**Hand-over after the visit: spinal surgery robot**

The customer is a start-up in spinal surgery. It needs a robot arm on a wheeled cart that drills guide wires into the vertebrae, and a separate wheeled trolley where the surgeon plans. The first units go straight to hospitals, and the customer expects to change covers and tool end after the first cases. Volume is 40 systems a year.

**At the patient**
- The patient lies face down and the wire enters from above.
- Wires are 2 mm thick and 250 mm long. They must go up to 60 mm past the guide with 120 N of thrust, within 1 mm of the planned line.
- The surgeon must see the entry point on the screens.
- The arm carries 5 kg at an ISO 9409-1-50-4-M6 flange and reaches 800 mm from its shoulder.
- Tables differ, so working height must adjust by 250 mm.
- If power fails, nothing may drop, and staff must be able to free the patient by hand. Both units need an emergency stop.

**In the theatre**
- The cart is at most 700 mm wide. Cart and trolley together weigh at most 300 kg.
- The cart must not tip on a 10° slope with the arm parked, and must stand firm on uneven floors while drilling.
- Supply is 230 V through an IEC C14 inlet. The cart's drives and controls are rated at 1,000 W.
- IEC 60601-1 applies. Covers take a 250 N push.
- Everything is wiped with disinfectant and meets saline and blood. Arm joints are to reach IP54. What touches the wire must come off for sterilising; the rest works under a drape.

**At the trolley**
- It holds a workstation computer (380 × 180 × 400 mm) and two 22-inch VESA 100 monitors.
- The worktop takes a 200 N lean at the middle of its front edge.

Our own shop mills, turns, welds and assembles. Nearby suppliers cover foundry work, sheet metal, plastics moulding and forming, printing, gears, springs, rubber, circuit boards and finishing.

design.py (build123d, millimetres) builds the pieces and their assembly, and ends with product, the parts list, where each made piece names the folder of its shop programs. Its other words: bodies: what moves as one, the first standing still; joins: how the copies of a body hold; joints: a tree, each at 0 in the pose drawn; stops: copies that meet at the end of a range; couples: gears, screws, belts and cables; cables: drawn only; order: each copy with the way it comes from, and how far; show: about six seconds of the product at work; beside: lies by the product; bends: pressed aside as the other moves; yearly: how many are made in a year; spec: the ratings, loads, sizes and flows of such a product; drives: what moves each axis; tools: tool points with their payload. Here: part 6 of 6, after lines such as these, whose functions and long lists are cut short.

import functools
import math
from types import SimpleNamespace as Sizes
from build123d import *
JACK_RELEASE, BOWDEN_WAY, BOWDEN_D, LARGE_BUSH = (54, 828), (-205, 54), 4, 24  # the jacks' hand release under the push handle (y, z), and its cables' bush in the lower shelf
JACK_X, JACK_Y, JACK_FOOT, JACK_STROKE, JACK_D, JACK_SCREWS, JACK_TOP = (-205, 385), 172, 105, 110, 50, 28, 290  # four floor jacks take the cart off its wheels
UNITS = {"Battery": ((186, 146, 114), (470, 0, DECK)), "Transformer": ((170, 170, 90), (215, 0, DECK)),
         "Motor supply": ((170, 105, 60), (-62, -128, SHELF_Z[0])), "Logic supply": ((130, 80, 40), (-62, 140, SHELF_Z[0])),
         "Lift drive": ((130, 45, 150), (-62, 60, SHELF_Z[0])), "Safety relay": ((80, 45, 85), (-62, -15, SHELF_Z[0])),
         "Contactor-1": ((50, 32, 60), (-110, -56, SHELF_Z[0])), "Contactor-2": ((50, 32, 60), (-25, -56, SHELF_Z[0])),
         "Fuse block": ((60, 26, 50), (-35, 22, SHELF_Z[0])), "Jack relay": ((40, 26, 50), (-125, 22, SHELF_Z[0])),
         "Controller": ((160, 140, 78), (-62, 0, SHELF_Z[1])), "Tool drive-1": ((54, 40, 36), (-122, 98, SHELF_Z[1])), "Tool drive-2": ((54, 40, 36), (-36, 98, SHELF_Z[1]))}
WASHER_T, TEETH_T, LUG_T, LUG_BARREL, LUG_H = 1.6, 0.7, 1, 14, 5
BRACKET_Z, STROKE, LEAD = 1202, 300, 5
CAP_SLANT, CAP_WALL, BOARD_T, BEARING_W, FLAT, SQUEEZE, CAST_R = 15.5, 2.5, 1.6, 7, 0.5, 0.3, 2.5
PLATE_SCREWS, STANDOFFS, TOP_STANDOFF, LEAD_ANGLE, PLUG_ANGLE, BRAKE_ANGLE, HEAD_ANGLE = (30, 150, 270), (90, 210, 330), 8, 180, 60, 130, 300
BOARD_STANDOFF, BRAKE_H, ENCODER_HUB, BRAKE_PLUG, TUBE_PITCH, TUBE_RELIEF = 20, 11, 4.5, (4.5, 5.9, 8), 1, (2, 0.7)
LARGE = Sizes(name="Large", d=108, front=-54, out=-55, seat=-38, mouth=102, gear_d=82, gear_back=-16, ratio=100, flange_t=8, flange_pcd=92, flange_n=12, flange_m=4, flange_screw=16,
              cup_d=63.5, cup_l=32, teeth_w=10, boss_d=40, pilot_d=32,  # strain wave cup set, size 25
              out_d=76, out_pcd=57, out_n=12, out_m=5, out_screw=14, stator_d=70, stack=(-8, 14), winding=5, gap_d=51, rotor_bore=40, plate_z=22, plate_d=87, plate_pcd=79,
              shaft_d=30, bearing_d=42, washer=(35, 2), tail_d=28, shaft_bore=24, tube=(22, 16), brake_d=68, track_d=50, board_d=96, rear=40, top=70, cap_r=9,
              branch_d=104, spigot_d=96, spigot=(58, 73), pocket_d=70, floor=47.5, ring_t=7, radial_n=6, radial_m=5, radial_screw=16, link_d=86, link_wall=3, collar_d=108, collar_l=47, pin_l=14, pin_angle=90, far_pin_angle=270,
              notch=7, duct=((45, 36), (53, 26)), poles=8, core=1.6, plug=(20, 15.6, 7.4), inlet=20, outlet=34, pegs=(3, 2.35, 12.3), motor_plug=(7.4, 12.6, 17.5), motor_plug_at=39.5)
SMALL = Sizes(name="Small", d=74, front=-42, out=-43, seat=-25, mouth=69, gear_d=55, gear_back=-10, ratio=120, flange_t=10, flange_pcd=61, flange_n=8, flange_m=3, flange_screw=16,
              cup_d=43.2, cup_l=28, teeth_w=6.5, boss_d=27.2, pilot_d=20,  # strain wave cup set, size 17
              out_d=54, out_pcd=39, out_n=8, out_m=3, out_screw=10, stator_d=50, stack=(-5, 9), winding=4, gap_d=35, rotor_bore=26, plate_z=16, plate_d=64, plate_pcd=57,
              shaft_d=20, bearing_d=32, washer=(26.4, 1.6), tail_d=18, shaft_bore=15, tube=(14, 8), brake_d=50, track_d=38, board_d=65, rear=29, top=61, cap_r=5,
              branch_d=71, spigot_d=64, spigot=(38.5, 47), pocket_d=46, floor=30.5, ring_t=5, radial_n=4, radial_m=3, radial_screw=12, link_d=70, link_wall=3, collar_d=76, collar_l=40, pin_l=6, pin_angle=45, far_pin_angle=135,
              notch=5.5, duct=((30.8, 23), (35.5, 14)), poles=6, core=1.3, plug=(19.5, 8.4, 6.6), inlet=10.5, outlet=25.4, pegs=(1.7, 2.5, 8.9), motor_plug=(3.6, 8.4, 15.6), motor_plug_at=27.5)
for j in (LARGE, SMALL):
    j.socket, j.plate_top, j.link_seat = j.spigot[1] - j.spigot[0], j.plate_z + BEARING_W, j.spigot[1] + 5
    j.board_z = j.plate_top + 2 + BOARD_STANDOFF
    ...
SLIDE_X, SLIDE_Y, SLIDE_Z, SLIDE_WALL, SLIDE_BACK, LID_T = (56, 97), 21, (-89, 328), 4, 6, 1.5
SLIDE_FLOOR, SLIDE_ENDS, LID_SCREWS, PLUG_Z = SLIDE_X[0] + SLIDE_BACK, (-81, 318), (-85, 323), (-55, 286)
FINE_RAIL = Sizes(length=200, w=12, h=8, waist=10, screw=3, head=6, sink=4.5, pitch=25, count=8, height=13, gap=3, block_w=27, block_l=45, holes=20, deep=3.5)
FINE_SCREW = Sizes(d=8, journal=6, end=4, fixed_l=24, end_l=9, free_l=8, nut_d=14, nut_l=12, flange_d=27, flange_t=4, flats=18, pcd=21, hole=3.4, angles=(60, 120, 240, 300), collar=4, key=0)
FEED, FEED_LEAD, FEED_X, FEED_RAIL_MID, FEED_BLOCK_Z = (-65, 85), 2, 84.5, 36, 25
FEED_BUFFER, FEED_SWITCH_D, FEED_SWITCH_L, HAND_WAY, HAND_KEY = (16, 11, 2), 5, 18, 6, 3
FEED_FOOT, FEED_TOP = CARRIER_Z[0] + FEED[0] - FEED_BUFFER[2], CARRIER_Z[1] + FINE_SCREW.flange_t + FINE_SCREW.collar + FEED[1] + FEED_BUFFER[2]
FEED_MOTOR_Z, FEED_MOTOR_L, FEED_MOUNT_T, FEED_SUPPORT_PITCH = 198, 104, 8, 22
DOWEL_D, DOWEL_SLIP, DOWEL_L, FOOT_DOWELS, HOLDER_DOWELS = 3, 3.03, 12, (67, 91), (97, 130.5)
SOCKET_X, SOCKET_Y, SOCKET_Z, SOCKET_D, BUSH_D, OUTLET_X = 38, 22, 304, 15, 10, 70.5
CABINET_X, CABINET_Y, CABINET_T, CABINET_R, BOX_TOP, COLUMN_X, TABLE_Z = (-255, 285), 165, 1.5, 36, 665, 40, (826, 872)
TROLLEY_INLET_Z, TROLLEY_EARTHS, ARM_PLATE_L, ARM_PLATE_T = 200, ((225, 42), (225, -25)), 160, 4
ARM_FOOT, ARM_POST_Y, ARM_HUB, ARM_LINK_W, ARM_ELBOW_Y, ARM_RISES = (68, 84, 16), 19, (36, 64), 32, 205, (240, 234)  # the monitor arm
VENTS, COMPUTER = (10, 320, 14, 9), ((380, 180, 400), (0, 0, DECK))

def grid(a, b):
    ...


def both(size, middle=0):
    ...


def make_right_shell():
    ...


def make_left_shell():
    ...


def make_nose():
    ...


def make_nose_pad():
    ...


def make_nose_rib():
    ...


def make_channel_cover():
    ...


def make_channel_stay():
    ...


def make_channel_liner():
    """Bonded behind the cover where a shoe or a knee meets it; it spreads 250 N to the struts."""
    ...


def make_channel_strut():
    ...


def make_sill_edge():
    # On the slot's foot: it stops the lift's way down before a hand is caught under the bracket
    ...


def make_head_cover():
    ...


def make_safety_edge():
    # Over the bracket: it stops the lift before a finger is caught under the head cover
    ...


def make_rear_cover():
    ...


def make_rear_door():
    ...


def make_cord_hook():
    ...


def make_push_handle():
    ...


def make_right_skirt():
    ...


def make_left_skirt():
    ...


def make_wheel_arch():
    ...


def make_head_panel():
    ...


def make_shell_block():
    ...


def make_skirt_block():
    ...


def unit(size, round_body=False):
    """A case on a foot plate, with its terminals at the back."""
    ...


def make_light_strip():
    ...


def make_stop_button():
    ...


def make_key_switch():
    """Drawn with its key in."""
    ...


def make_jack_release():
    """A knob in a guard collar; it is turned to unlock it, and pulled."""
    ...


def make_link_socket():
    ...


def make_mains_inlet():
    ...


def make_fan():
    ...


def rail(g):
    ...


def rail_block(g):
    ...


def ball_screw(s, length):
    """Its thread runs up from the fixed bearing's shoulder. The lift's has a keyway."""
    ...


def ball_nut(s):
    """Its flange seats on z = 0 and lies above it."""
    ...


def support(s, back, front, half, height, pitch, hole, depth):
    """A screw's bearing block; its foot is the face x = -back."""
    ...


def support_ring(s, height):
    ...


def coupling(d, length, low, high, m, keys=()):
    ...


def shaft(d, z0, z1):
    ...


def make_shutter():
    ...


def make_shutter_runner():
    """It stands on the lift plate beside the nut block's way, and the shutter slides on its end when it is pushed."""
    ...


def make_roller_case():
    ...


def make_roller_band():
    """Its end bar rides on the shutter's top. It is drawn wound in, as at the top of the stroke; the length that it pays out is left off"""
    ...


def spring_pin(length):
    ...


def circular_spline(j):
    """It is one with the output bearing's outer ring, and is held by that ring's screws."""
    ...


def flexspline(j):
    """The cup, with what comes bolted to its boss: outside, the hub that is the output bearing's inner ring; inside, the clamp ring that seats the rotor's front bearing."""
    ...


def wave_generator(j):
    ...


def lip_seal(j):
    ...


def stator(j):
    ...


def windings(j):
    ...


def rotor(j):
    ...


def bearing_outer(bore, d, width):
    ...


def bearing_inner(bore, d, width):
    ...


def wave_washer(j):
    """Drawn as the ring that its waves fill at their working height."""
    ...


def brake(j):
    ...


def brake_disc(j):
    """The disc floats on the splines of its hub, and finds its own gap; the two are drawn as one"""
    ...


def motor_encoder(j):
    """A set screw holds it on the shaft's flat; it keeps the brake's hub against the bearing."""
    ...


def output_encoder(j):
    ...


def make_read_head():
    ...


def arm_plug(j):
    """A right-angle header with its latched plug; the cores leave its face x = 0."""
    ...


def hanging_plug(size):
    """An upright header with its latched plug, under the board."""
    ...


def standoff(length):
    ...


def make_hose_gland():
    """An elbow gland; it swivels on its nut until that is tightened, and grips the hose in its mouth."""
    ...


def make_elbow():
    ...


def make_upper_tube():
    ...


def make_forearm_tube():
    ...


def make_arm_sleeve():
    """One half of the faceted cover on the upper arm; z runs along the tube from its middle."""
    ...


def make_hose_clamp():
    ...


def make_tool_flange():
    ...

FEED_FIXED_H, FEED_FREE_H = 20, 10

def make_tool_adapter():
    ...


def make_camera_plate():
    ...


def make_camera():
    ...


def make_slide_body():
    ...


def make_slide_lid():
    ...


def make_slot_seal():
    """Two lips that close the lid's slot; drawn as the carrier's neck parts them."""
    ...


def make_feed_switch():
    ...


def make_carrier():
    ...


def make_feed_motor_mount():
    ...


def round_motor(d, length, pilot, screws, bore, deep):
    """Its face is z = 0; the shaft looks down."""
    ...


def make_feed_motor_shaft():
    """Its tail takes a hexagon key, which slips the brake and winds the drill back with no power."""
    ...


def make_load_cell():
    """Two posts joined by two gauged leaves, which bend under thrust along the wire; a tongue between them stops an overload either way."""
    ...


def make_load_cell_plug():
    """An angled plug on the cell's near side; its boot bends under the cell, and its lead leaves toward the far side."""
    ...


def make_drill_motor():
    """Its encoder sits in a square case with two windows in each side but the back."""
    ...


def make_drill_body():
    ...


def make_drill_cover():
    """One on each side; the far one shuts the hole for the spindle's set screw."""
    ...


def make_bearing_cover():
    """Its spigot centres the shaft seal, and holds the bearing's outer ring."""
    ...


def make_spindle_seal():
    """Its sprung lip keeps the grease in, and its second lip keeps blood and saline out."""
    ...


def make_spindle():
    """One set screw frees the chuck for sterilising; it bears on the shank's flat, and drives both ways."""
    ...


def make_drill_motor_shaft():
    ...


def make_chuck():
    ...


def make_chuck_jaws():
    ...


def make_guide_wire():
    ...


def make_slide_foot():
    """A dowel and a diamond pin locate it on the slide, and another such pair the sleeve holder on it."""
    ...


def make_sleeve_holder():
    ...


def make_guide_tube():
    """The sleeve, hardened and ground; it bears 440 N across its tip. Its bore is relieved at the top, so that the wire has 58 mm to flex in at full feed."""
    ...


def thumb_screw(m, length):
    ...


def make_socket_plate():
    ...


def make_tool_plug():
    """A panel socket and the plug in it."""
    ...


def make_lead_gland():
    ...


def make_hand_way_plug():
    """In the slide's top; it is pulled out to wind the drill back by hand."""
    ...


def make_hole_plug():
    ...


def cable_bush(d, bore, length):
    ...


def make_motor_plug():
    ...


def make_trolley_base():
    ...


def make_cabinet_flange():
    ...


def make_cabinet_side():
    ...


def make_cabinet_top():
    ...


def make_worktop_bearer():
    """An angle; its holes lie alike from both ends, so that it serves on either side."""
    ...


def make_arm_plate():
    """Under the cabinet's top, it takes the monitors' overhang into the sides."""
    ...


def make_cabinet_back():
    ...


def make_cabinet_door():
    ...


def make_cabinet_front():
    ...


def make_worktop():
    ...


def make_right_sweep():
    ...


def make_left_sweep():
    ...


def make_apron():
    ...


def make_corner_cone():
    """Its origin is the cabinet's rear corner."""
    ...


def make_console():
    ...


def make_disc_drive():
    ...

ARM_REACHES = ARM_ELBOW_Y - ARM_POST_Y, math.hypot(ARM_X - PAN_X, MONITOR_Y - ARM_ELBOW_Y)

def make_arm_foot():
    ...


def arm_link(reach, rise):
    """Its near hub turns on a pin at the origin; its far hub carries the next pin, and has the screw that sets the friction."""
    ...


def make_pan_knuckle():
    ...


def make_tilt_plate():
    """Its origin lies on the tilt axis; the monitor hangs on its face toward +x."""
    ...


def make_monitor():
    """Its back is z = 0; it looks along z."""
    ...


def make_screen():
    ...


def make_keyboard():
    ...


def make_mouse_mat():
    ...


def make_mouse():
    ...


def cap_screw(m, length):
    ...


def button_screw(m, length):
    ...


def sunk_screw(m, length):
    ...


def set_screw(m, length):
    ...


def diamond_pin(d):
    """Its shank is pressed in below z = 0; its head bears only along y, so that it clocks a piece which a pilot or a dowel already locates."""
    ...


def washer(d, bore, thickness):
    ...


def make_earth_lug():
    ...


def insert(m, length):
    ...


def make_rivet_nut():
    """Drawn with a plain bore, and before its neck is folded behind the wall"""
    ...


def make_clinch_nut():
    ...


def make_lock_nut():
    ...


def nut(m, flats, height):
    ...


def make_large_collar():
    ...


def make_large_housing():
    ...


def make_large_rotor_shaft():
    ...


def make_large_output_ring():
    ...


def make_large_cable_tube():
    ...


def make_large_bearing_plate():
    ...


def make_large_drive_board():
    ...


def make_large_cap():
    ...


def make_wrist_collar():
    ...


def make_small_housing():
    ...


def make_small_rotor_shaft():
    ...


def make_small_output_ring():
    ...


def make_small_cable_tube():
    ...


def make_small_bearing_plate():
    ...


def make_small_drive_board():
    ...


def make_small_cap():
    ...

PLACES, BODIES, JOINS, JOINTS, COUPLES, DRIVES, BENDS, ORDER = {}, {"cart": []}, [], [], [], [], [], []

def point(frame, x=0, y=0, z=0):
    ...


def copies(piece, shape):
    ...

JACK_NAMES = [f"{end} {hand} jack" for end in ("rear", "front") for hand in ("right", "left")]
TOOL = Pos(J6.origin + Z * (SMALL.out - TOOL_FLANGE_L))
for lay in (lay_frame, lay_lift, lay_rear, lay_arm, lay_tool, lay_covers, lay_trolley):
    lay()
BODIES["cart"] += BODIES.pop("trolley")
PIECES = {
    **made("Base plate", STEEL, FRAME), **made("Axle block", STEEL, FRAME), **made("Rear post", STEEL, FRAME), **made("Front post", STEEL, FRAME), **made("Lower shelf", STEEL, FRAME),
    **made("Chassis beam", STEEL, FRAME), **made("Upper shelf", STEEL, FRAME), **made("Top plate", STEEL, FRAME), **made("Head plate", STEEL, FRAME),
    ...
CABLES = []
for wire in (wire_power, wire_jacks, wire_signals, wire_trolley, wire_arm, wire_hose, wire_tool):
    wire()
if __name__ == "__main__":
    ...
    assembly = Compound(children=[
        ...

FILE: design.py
        *copies("Hose gland", make_hose_gland()),  # Hose gland
        *copies("Screw M8x20", cap_screw(8, 20)),  # Screw M8x20
        *copies("Rear cover", make_rear_cover()),  # Rear cover
        *copies("Shell block", make_shell_block()),  # Shell block
        *copies("Stop button", make_stop_button()),  # Stop button
        *copies("Main switch", make_key_switch()),  # Main switch
        *copies("Jack release", make_jack_release()),  # Jack release
        *copies("Park switch", make_key_switch()),  # Park switch
        *copies("Link socket", make_link_socket()),  # Link socket
        *copies("Clinch nut", make_clinch_nut()),  # Clinch nut
        *copies("Insert M8", insert(8, 14)),  # Insert M8
        *copies("Toothed lock washer", washer(11, 6.4, TEETH_T)),  # Toothed lock washer
        *copies("Earth lug", make_earth_lug()),  # Earth lug
        *copies("Screw M6x12", cap_screw(6, 12)),  # Screw M6x12
        *copies("Screw M6x8", cap_screw(6, 8)),  # Screw M6x8
        *copies("Button screw M6x12", button_screw(6, 12)),  # Button screw M6x12
        *copies("Button screw M6x20", button_screw(6, 20)),  # Button screw M6x20
        *copies("Earth stud nut", nut(6, 10, 5.2)),  # Earth stud nut
        *copies("Mains inlet", make_mains_inlet()),  # Mains inlet
        *copies("Sunk screw M3x10", sunk_screw(3, 10)),  # Sunk screw M3x10
        *copies("Lock nut", make_lock_nut()),  # Lock nut
        *copies("Stop button nut", nut(22, 25, 4)),  # Stop button nut
        *copies("Push handle", make_push_handle()),  # Push handle
        *copies("Battery", unit(UNITS["Battery"][0])),  # Battery
        *copies("Transformer", unit(UNITS["Transformer"][0], True)),  # Transformer
        *copies("Safety relay", unit(UNITS["Safety relay"][0])),  # Safety relay
        *copies("Contactor", unit(UNITS["Contactor-1"][0])),  # Contactor
        *copies("Fuse block", unit(UNITS["Fuse block"][0])),  # Fuse block
        *copies("Jack relay", unit(UNITS["Jack relay"][0])),  # Jack relay
        *copies("Tool drive", unit(UNITS["Tool drive-1"][0])),  # Tool drive
        *copies("Screw M6x10", cap_screw(6, 10)),  # Screw M6x10
        *copies("Lift drive", unit(UNITS["Lift drive"][0])),  # Lift drive
        *copies("Logic supply", unit(UNITS["Logic supply"][0])),  # Logic supply
        *copies("Motor supply", unit(UNITS["Motor supply"][0])),  # Motor supply
        *copies("Controller", unit(UNITS["Controller"][0])),  # Controller
        *copies("Cord hook", make_cord_hook()),  # Cord hook
        *copies("Insert M5", insert(5, 10)),  # Insert M5
        *copies("Rear door", make_rear_door()),  # Rear door
        *copies("Screw M5x12", cap_screw(5, 12)),  # Screw M5x12
        *copies("Fan", make_fan()),  # Fan
        *copies("Button screw M4x12", button_screw(4, 12)),  # Button screw M4x12
        *copies("Button screw M4x8", button_screw(4, 8)),  # Button screw M4x8
        *copies("Large housing", make_large_housing()),  # Large housing
        *copies("Large stator", stator(LARGE)),  # Large stator
        *copies("Large winding", windings(LARGE)),  # Large winding
        *copies("Large circular spline", circular_spline(LARGE)),  # Large circular spline
        *copies("Large flexspline", flexspline(LARGE)),  # Large flexspline
        *copies("Large wave generator", wave_generator(LARGE)),  # Large wave generator
        *copies("Large rotor shaft", make_large_rotor_shaft()),  # Large rotor shaft
        *copies("Large rotor", rotor(LARGE)),  # Large rotor
        *copies("Large lip seal", lip_seal(LARGE)),  # Large lip seal
        *copies("Large output ring", make_large_output_ring()),  # Large output ring
        *copies("Large cable tube", make_large_cable_tube()),  # Large cable tube
        *copies("Large bearing plate", make_large_bearing_plate()),  # Large bearing plate
        *copies("Large wave washer", wave_washer(LARGE)),  # Large wave washer
        *copies("Large bearing outer ring", bearing_outer(LARGE.shaft_d, LARGE.bearing_d, BEARING_W)),  # Large bearing outer ring
        *copies("Large bearing inner ring", bearing_inner(LARGE.shaft_d, LARGE.bearing_d, BEARING_W)),  # Large bearing inner ring
        *copies("Large brake", brake(LARGE)),  # Large brake
        *copies("Large brake disc", brake_disc(LARGE)),  # Large brake disc
        *copies("Large motor encoder", motor_encoder(LARGE)),  # Large motor encoder
        *copies("Large output encoder", output_encoder(LARGE)),  # Large output encoder
        *copies("Large drive board", make_large_drive_board()),  # Large drive board
        *copies("Encoder head", make_read_head()),  # Encoder head
        *copies("Large arm plug", arm_plug(LARGE)),  # Large arm plug
        *copies("Large motor plug", hanging_plug(LARGE.motor_plug)),  # Large motor plug
        *copies("Brake plug", hanging_plug(BRAKE_PLUG)),  # Brake plug
        *copies("Set screw M3x8", set_screw(3, 8)),  # Set screw M3x8
        *copies("Gear screw M4x16", cap_screw(4, 16)),  # Gear screw M4x16
        *copies("Gear screw M5x14", cap_screw(5, 14)),  # Gear screw M5x14
        *copies("Screw M3x16", cap_screw(3, 16)),  # Screw M3x16
        *copies("Standoff M3x20", standoff(BOARD_STANDOFF)),  # Standoff M3x20
        *copies("Standoff M3x8", standoff(TOP_STANDOFF)),  # Standoff M3x8
        *copies("Large cap", make_large_cap()),  # Large cap
        *copies("Screw M3x8", cap_screw(3, 8)),  # Screw M3x8
        *copies("Sunk screw M5x16", sunk_screw(5, 16)),  # Sunk screw M5x16
        *copies("Upper arm tube", make_upper_tube()),  # Upper arm tube
        *copies("Shoulder collar", make_large_collar()),  # Shoulder collar
        *copies("Elbow collar", make_large_collar()),  # Elbow collar
        *copies("Arm sleeve", make_arm_sleeve()),  # Arm sleeve
        *copies("Elbow", make_elbow()),  # Elbow
        *copies("Forearm tube", make_forearm_tube()),  # Forearm tube
        *copies("Wrist collar", make_wrist_collar()),  # Wrist collar
        *copies("Hose clamp", make_hose_clamp()),  # Hose clamp
        *copies("Spring pin 3x14", spring_pin(LARGE.pin_l)),  # Spring pin 3x14
        *copies("Spring pin 3x6", spring_pin(SMALL.pin_l)),  # Spring pin 3x6
        *copies("Small housing", make_small_housing()),  # Small housing
        *copies("Small stator", stator(SMALL)),  # Small stator
        *copies("Small winding", windings(SMALL)),  # Small winding
        *copies("Small circular spline", circular_spline(SMALL)),  # Small circular spline
        *copies("Small flexspline", flexspline(SMALL)),  # Small flexspline
        *copies("Small wave generator", wave_generator(SMALL)),  # Small wave generator
        *copies("Small rotor shaft", make_small_rotor_shaft()),  # Small rotor shaft
        *copies("Small rotor", rotor(SMALL)),  # Small rotor
        *copies("Small lip seal", lip_seal(SMALL)),  # Small lip seal
        *copies("Small output ring", make_small_output_ring()),  # Small output ring
        *copies("Small cable tube", make_small_cable_tube()),  # Small cable tube
        *copies("Small bearing plate", make_small_bearing_plate()),  # Small bearing plate
        *copies("Small wave washer", wave_washer(SMALL)),  # Small wave washer
        *copies("Small bearing outer ring", bearing_outer(SMALL.shaft_d, SMALL.bearing_d, BEARING_W)),  # Small bearing outer ring
        *copies("Small bearing inner ring", bearing_inner(SMALL.shaft_d, SMALL.bearing_d, BEARING_W)),  # Small bearing inner ring
        *copies("Small brake", brake(SMALL)),  # Small brake
        *copies("Small brake disc", brake_disc(SMALL)),  # Small brake disc
        *copies("Small motor encoder", motor_encoder(SMALL)),  # Small motor encoder
        *copies("Small output encoder", output_encoder(SMALL)),  # Small output encoder
        *copies("Small drive board", make_small_drive_board()),  # Small drive board
        *copies("Gear screw M3x10", cap_screw(3, 10)),  # Gear screw M3x10
        *copies("Gear screw M3x16", cap_screw(3, 16)),  # Gear screw M3x16
        *copies("Small arm plug", arm_plug(SMALL)),  # Small arm plug
        *copies("Small motor plug", hanging_plug(SMALL.motor_plug)),  # Small motor plug
        *copies("Small cap", make_small_cap()),  # Small cap
        *copies("Sunk screw M3x12", sunk_screw(3, 12)),  # Sunk screw M3x12
        *copies("Tool flange", make_tool_flange()),  # Tool flange
        *copies("Gear screw M3x20", cap_screw(3, 20)),  # Gear screw M3x20
        *copies("Slide body", make_slide_body()),  # Slide body
        *copies("Feed rail", rail(FINE_RAIL)),  # Feed rail
        *copies("Feed rail block", rail_block(FINE_RAIL)),  # Feed rail block
        *copies("Feed ball screw", ball_screw(FINE_SCREW, FEED_TOP - FEED_FOOT)),  # Feed ball screw
        *copies("Feed ball nut", ball_nut(FINE_SCREW)),  # Feed ball nut
        *copies("Feed fixed bearing", support(FINE_SCREW, FEED_X - SLIDE_FLOOR, 11, 16, FEED_FIXED_H, FEED_SUPPORT_PITCH, 3, 8)),  # Feed fixed bearing
        *copies("Feed fixed bearing ring", support_ring(FINE_SCREW, FEED_FIXED_H)),  # Feed fixed bearing ring
        *copies("Feed free bearing", support(FINE_SCREW, FEED_X - SLIDE_FLOOR, 11, 16, FEED_FREE_H, FEED_SUPPORT_PITCH, 3, 8)),  # Feed free bearing
        *copies("Feed free bearing ring", support_ring(FINE_SCREW, FEED_FREE_H)),  # Feed free bearing ring
        *copies("Feed coupling", coupling(12, 18, FINE_SCREW.end, 4, 3)),  # Feed coupling
        *copies("Set screw M3x4", set_screw(3, 4)),  # Set screw M3x4
        *copies("Feed motor", round_motor(24, FEED_MOTOR_L, 10, grid([0], both(9)), 4.1, FEED_MOTOR_L)),  # Feed motor
        *copies("Feed motor shaft", make_feed_motor_shaft()),  # Feed motor shaft
        *copies("Carrier", make_carrier()),  # Carrier
        *copies("Screw M3x10", cap_screw(3, 10)),  # Screw M3x10
        *copies("Feed motor mount", make_feed_motor_mount()),  # Feed motor mount
        *copies("Screw M3x12", cap_screw(3, 12)),  # Screw M3x12
        *copies("Screw M3x20", cap_screw(3, 20)),  # Screw M3x20
        *copies("Slide lid", make_slide_lid()),  # Slide lid
        *copies("Slot seal", make_slot_seal()),  # Slot seal
        *copies("Feed buffer", washer(*FEED_BUFFER)),  # Feed buffer
        *copies("Feed switch", make_feed_switch()),  # Feed switch
        *copies("Switch nut", nut(FEED_SWITCH_D, 8, 2.5)),  # Switch nut
        *copies("Button screw M3x8", button_screw(3, 8)),  # Button screw M3x8
        *copies("Hole plug", make_hole_plug()),  # Hole plug
        *copies("Small cable bush", cable_bush(BUSH_D, BUSH_D - 1.6, SLIDE_BACK)),  # Small cable bush
        *copies("Lead gland", make_lead_gland()),  # Lead gland
        *copies("Socket plate", make_socket_plate()),  # Socket plate
        *copies("Tool plug", make_tool_plug()),  # Tool plug
        *copies("Tool plug nut", nut(SOCKET_D, 17, 3)),  # Tool plug nut
        *copies("Spindle", make_spindle()),  # Spindle
        *copies("Chuck", make_chuck()),  # Chuck
        *copies("Chuck jaws", make_chuck_jaws()),  # Chuck jaws
        *copies("Drill motor", make_drill_motor()),  # Drill motor
        *copies("Drill motor shaft", make_drill_motor_shaft()),  # Drill motor shaft
        *copies("Spindle bearing outer ring", bearing_outer(15, 32, 9)),  # Spindle bearing outer ring
        *copies("Spindle bearing inner ring", bearing_inner(15, 32, 9)),  # Spindle bearing inner ring
        *copies("Drill body", make_drill_body()),  # Drill body
        *copies("Drill motor plug", make_motor_plug()),  # Drill motor plug
        *copies("Set screw M4x4", set_screw(4, 4)),  # Set screw M4x4
        *copies("Bearing cover", make_bearing_cover()),  # Bearing cover
        *copies("Spindle seal", make_spindle_seal()),  # Spindle seal
        *copies("Drill cover", make_drill_cover()),  # Drill cover
        *copies("Screw M2x6", cap_screw(2, 6)),  # Screw M2x6
        *copies("Screw M4x20", cap_screw(4, 20)),  # Screw M4x20
        *copies("Load cell", make_load_cell()),  # Load cell
        *copies("Load cell plug", make_load_cell_plug()),  # Load cell plug
        *copies("Screw M4x16", cap_screw(4, 16)),  # Screw M4x16
        *copies("Slide foot", make_slide_foot()),  # Slide foot
        *copies("Small dowel", shaft(DOWEL_D + 0.01, 0, DOWEL_L)),  # Small dowel
        *copies("Hand way plug", make_hand_way_plug()),  # Hand way plug
        *copies("Screw M4x12", cap_screw(4, 12)),  # Screw M4x12
        *copies("Diamond pin", diamond_pin(6)),  # Diamond pin
        *copies("Small diamond pin", diamond_pin(DOWEL_D)),  # Small diamond pin
        *copies("Tool adapter", make_tool_adapter()),  # Tool adapter
        *copies("Camera plate", make_camera_plate()),  # Camera plate
        *copies("Camera", make_camera()),  # Camera
        *copies("Guide tube", make_guide_tube()),  # Guide tube
        *copies("Guide wire", make_guide_wire()),  # Guide wire
        *copies("Sleeve holder", make_sleeve_holder()),  # Sleeve holder
        *copies("Short thumb screw", thumb_screw(5, 10)),  # Short thumb screw
        *copies("Thumb screw", thumb_screw(5, 16)),  # Thumb screw
        *copies("Drape knob", thumb_screw(6, 12)),  # Drape knob
        *copies("Channel cover", make_channel_cover()),  # Channel cover
        *copies("Shutter", make_shutter()),  # Shutter
        *copies("Shutter runner", make_shutter_runner()),  # Shutter runner
        *copies("Roller case", make_roller_case()),  # Roller case
        *copies("Roller band", make_roller_band()),  # Roller band
        *copies("Button screw M3x10", button_screw(3, 10)),  # Button screw M3x10
        *copies("Channel stay", make_channel_stay()),  # Channel stay
        *copies("Channel liner", make_channel_liner()),  # Channel liner
        *copies("Channel strut", make_channel_strut()),  # Channel strut
        *copies("Sill edge", make_sill_edge()),  # Sill edge
        *copies("Screw M4x35", cap_screw(4, 35)),  # Screw M4x35
        *copies("Head cover", make_head_cover()),  # Head cover
        *copies("Safety edge", make_safety_edge()),  # Safety edge
        *copies("Right shell", make_right_shell()),  # Right shell
        *copies("Light strip", make_light_strip()),  # Light strip
        *copies("Head panel", make_head_panel()),  # Head panel
        *copies("Button screw M5x12", button_screw(5, 12)),  # Button screw M5x12
        *copies("Left shell", make_left_shell()),  # Left shell
        *copies("Nose", make_nose()),  # Nose
        *copies("Nose pad", make_nose_pad()),  # Nose pad
        *copies("Nose rib", make_nose_rib()),  # Nose rib
        *copies("Right skirt", make_right_skirt()),  # Right skirt
        *copies("Wheel arch", make_wheel_arch()),  # Wheel arch
        *copies("Skirt block", make_skirt_block()),  # Skirt block
        *copies("Left skirt", make_left_skirt()),  # Left skirt
        *copies("Washer", washer(12, 6.4, WASHER_T)),  # Washer
        *copies("Trolley base", make_trolley_base()),  # Trolley base
        *copies("Cabinet flange", make_cabinet_flange()),  # Cabinet flange
        *copies("Rivet nut", make_rivet_nut()),  # Rivet nut
        *copies("Computer", unit(COMPUTER[0])),  # Computer
        *copies("Cabinet top", make_cabinet_top()),  # Cabinet top
        *copies("Cabinet front", make_cabinet_front()),  # Cabinet front
        *copies("Cabinet back", make_cabinet_back()),  # Cabinet back
        *copies("Cabinet door", make_cabinet_door()),  # Cabinet door
        *copies("Cabinet side", make_cabinet_side()),  # Cabinet side
        *copies("Arm plate", make_arm_plate()),  # Arm plate
        *copies("Worktop bearer", make_worktop_bearer()),  # Worktop bearer
        *copies("Large cable bush", cable_bush(LARGE_BUSH, 19, CABINET_T + ARM_PLATE_T)),  # Large cable bush
        *copies("Worktop", make_worktop()),  # Worktop
        *copies("Right sweep", make_right_sweep()),  # Right sweep
        *copies("Left sweep", make_left_sweep()),  # Left sweep
        *copies("Console", make_console()),  # Console
        *copies("Disc drive", make_disc_drive()),  # Disc drive

        *copies("Arm foot", make_arm_foot()),  # Arm foot
        *copies("Lower arm link", arm_link(ARM_REACHES[0], ARM_RISES[0])),  # Lower arm link
        *copies("Upper arm link", arm_link(ARM_REACHES[1], ARM_RISES[1])),  # Upper arm link
        *copies("Pan knuckle", make_pan_knuckle()),  # Pan knuckle
        *copies("Tilt plate", make_tilt_plate()),  # Tilt plate
        *copies("Screw M6x90", cap_screw(6, 90)),  # Screw M6x90
        *copies("Apron", make_apron()),  # Apron
        *copies("Corner cone", make_corner_cone()),  # Corner cone
        *copies("Monitor", make_monitor()),  # Monitor
        *copies("Screen", make_screen()),  # Screen
        *copies("Screw M4x10", cap_screw(4, 10)),  # Screw M4x10
        *copies("Keyboard", make_keyboard()),  # Keyboard
        *copies("Mouse mat", make_mouse_mat()),  # Mouse mat
        *copies("Mouse", make_mouse()),  # Mouse
    ])

product = {
    "name": "Spinal surgery robot with planning trolley",
    "yearly": 40,
    "pieces": PIECES, "bodies": BODIES, "joins": JOINS, "joints": JOINTS, "couples": COUPLES, "drives": DRIVES, "order": ORDER,
    # 230 V 6 A: inlet with switch and fuse, isolating transformer, motor supply; frame, rear cover, door and head cover each have an earth wire.
    # The main key switch works the motor supply's remote input and the battery's isolating relay: at off nothing is fed, and the pack still charges from the transformer.
    # 48 V 21 A from the motor supply; the battery is switched in only when the bus falls to 46 V, and out at 42 V. The bus feeds the logic supply, and every drive through two contactors in series and the fuse block:
    #   20 A fuse, arm: FEP cores from board to board through the six hollow joints, 3 + 3 of 0.75 mm2 and CAN, 2 + 2 of 0.5 mm2 from the elbow on.
    #   The controller plans moves to 20 A, which is one large joint at its peak or two at their rating, at top speed.
    #   Each drive board feeds its own motor (three leads; 17 A at peak in a large joint, 9 A in a small one), its 24 V brake (one lead of two cores) and its encoder head.
    #   A terminating plug ends the CAN bus in the last board's free socket;
    #   15 A fuse, lift drive: lift motor with its brake and encoder on one hybrid cable, both limit switches, and the sill's safety edge, which bars the way down; its resistor takes all braking energy;
    #   10 A fuse, two tool drives, each with a lead through the hose: the second's goes to the drill motor (4.5 A at peak), its encoder and the load cell,
    #   the first's to the feed motor (2.5 A at peak) with its brake, encoder and both limit switches.
    # 24 V 10 A from the logic supply: controller, safety relay and the coils that it works, light strips and safety edges, and, through the jack relay, the chain of four floor jacks.
    #   CAN runs from the controller to the tool drives, and by the lift drive to the arm and the jacks, whose pairs join their cables at the fuse block and the jack relay.
    #   The jack relay's coil lies in series with the park key and a contact of the safety relay, so the jacks run only while the key is held over; 12 V from the controller: fan, and one lead through the hose to each camera.
    # The three stop buttons, on the head's back, on its far side and on the trolley, lie in series on both channels of the safety relay, which drops the contactors: arm, lift, tool and jacks lose power, and all brakes close.
    #   Nothing bridges them; power comes back only when all are unlatched and the main key is turned off and on.
    #   With no power the robot leaves the patient by hand, its brakes closed: open the chuck and wind the drill 30 mm up off the wire from the slide's top (15 turns), undo the holder's three thumb screws,
    #   slide it 10 mm down the sleeve, off its dowels, and swing it aside, pull the jack release, and roll the cart away. Sleeve and wire stay where they are.
    #   Feed and drill run only while the surgeon's foot switch is trodden; it plugs into the cart's outer link socket.
    # Trolley: 230 V 2 A from its own fused inlet to the computer, earth studs on base, cabinet and door, 5 V and 12 V to disc drive and fan.
    #   A link cable between the two inner link sockets carries Ethernet and the trolley's stop; the trolley's outer socket takes the network and the C-arm's video.
    #   Mains cords, link cable and foot switch are unplugged and not drawn; each monitor's leads are drawn as one cable to the foot of the monitor arm
    "cables": CABLES,
    # Lift and feed end on rubber buffers, just past their limit switches
    "stops": [{"joint": "lift", "at": 0, "between": ["Lift ball nut-1", "Buffer-2"]}, {"joint": "lift", "at": -STROKE, "between": ["Lift ball nut-1", "Buffer-1"]},
              {"joint": "feed", "at": FEED[0], "between": ["Carrier-1", "Feed buffer-1"]}, {"joint": "feed", "at": FEED[1], "between": ["Feed ball nut-1", "Feed buffer-2"]},
              *({"joint": name, "at": at, "between": [f"Jack ram-{k}", f"Floor jack-{k}"]} for k, name in enumerate(JACK_NAMES, 1) for at in (0, -JACK_STROKE))],
    "bends": BENDS,
    "tools": [{"on": "Tool flange-1", "at": point(TOOL), "payload_kg": 5}],  # the arm's rating at its flange, of which the drill and cameras that are drawn take 4 kg
    "beside": ["Trolley base-1"],  # the trolley is a unit of its own, wheeled about separately
    "show": [{"move": {name: -JACK_FOOT for name in JACK_NAMES}, "seconds": 1},
             {"move": {"lift": -150, "base": -35, "wrist 2": 20, "wrist 3": 30}, "seconds": 1.5},
             {"move": {"shoulder": 18, "elbow": -8, "wrist 1": 10, "wrist 2": 8, "wrist 3": 0, "base": -15, "feed": 40}, "seconds": 1.5},
             {"move": {"feed": -60, "spindle": 1800}, "seconds": 2, "steady": True},
             {"move": {"feed": 0, "lift": 0, "base": 0, "shoulder": 0, "elbow": 0, "wrist 1": 0, "wrist 2": 0}, "seconds": 1.5}],
    "spec": {"grams": 240000, "volts": 230, "watts": 1000},  # the mass is my estimate: cart 175 kg, trolley 65 kg
}
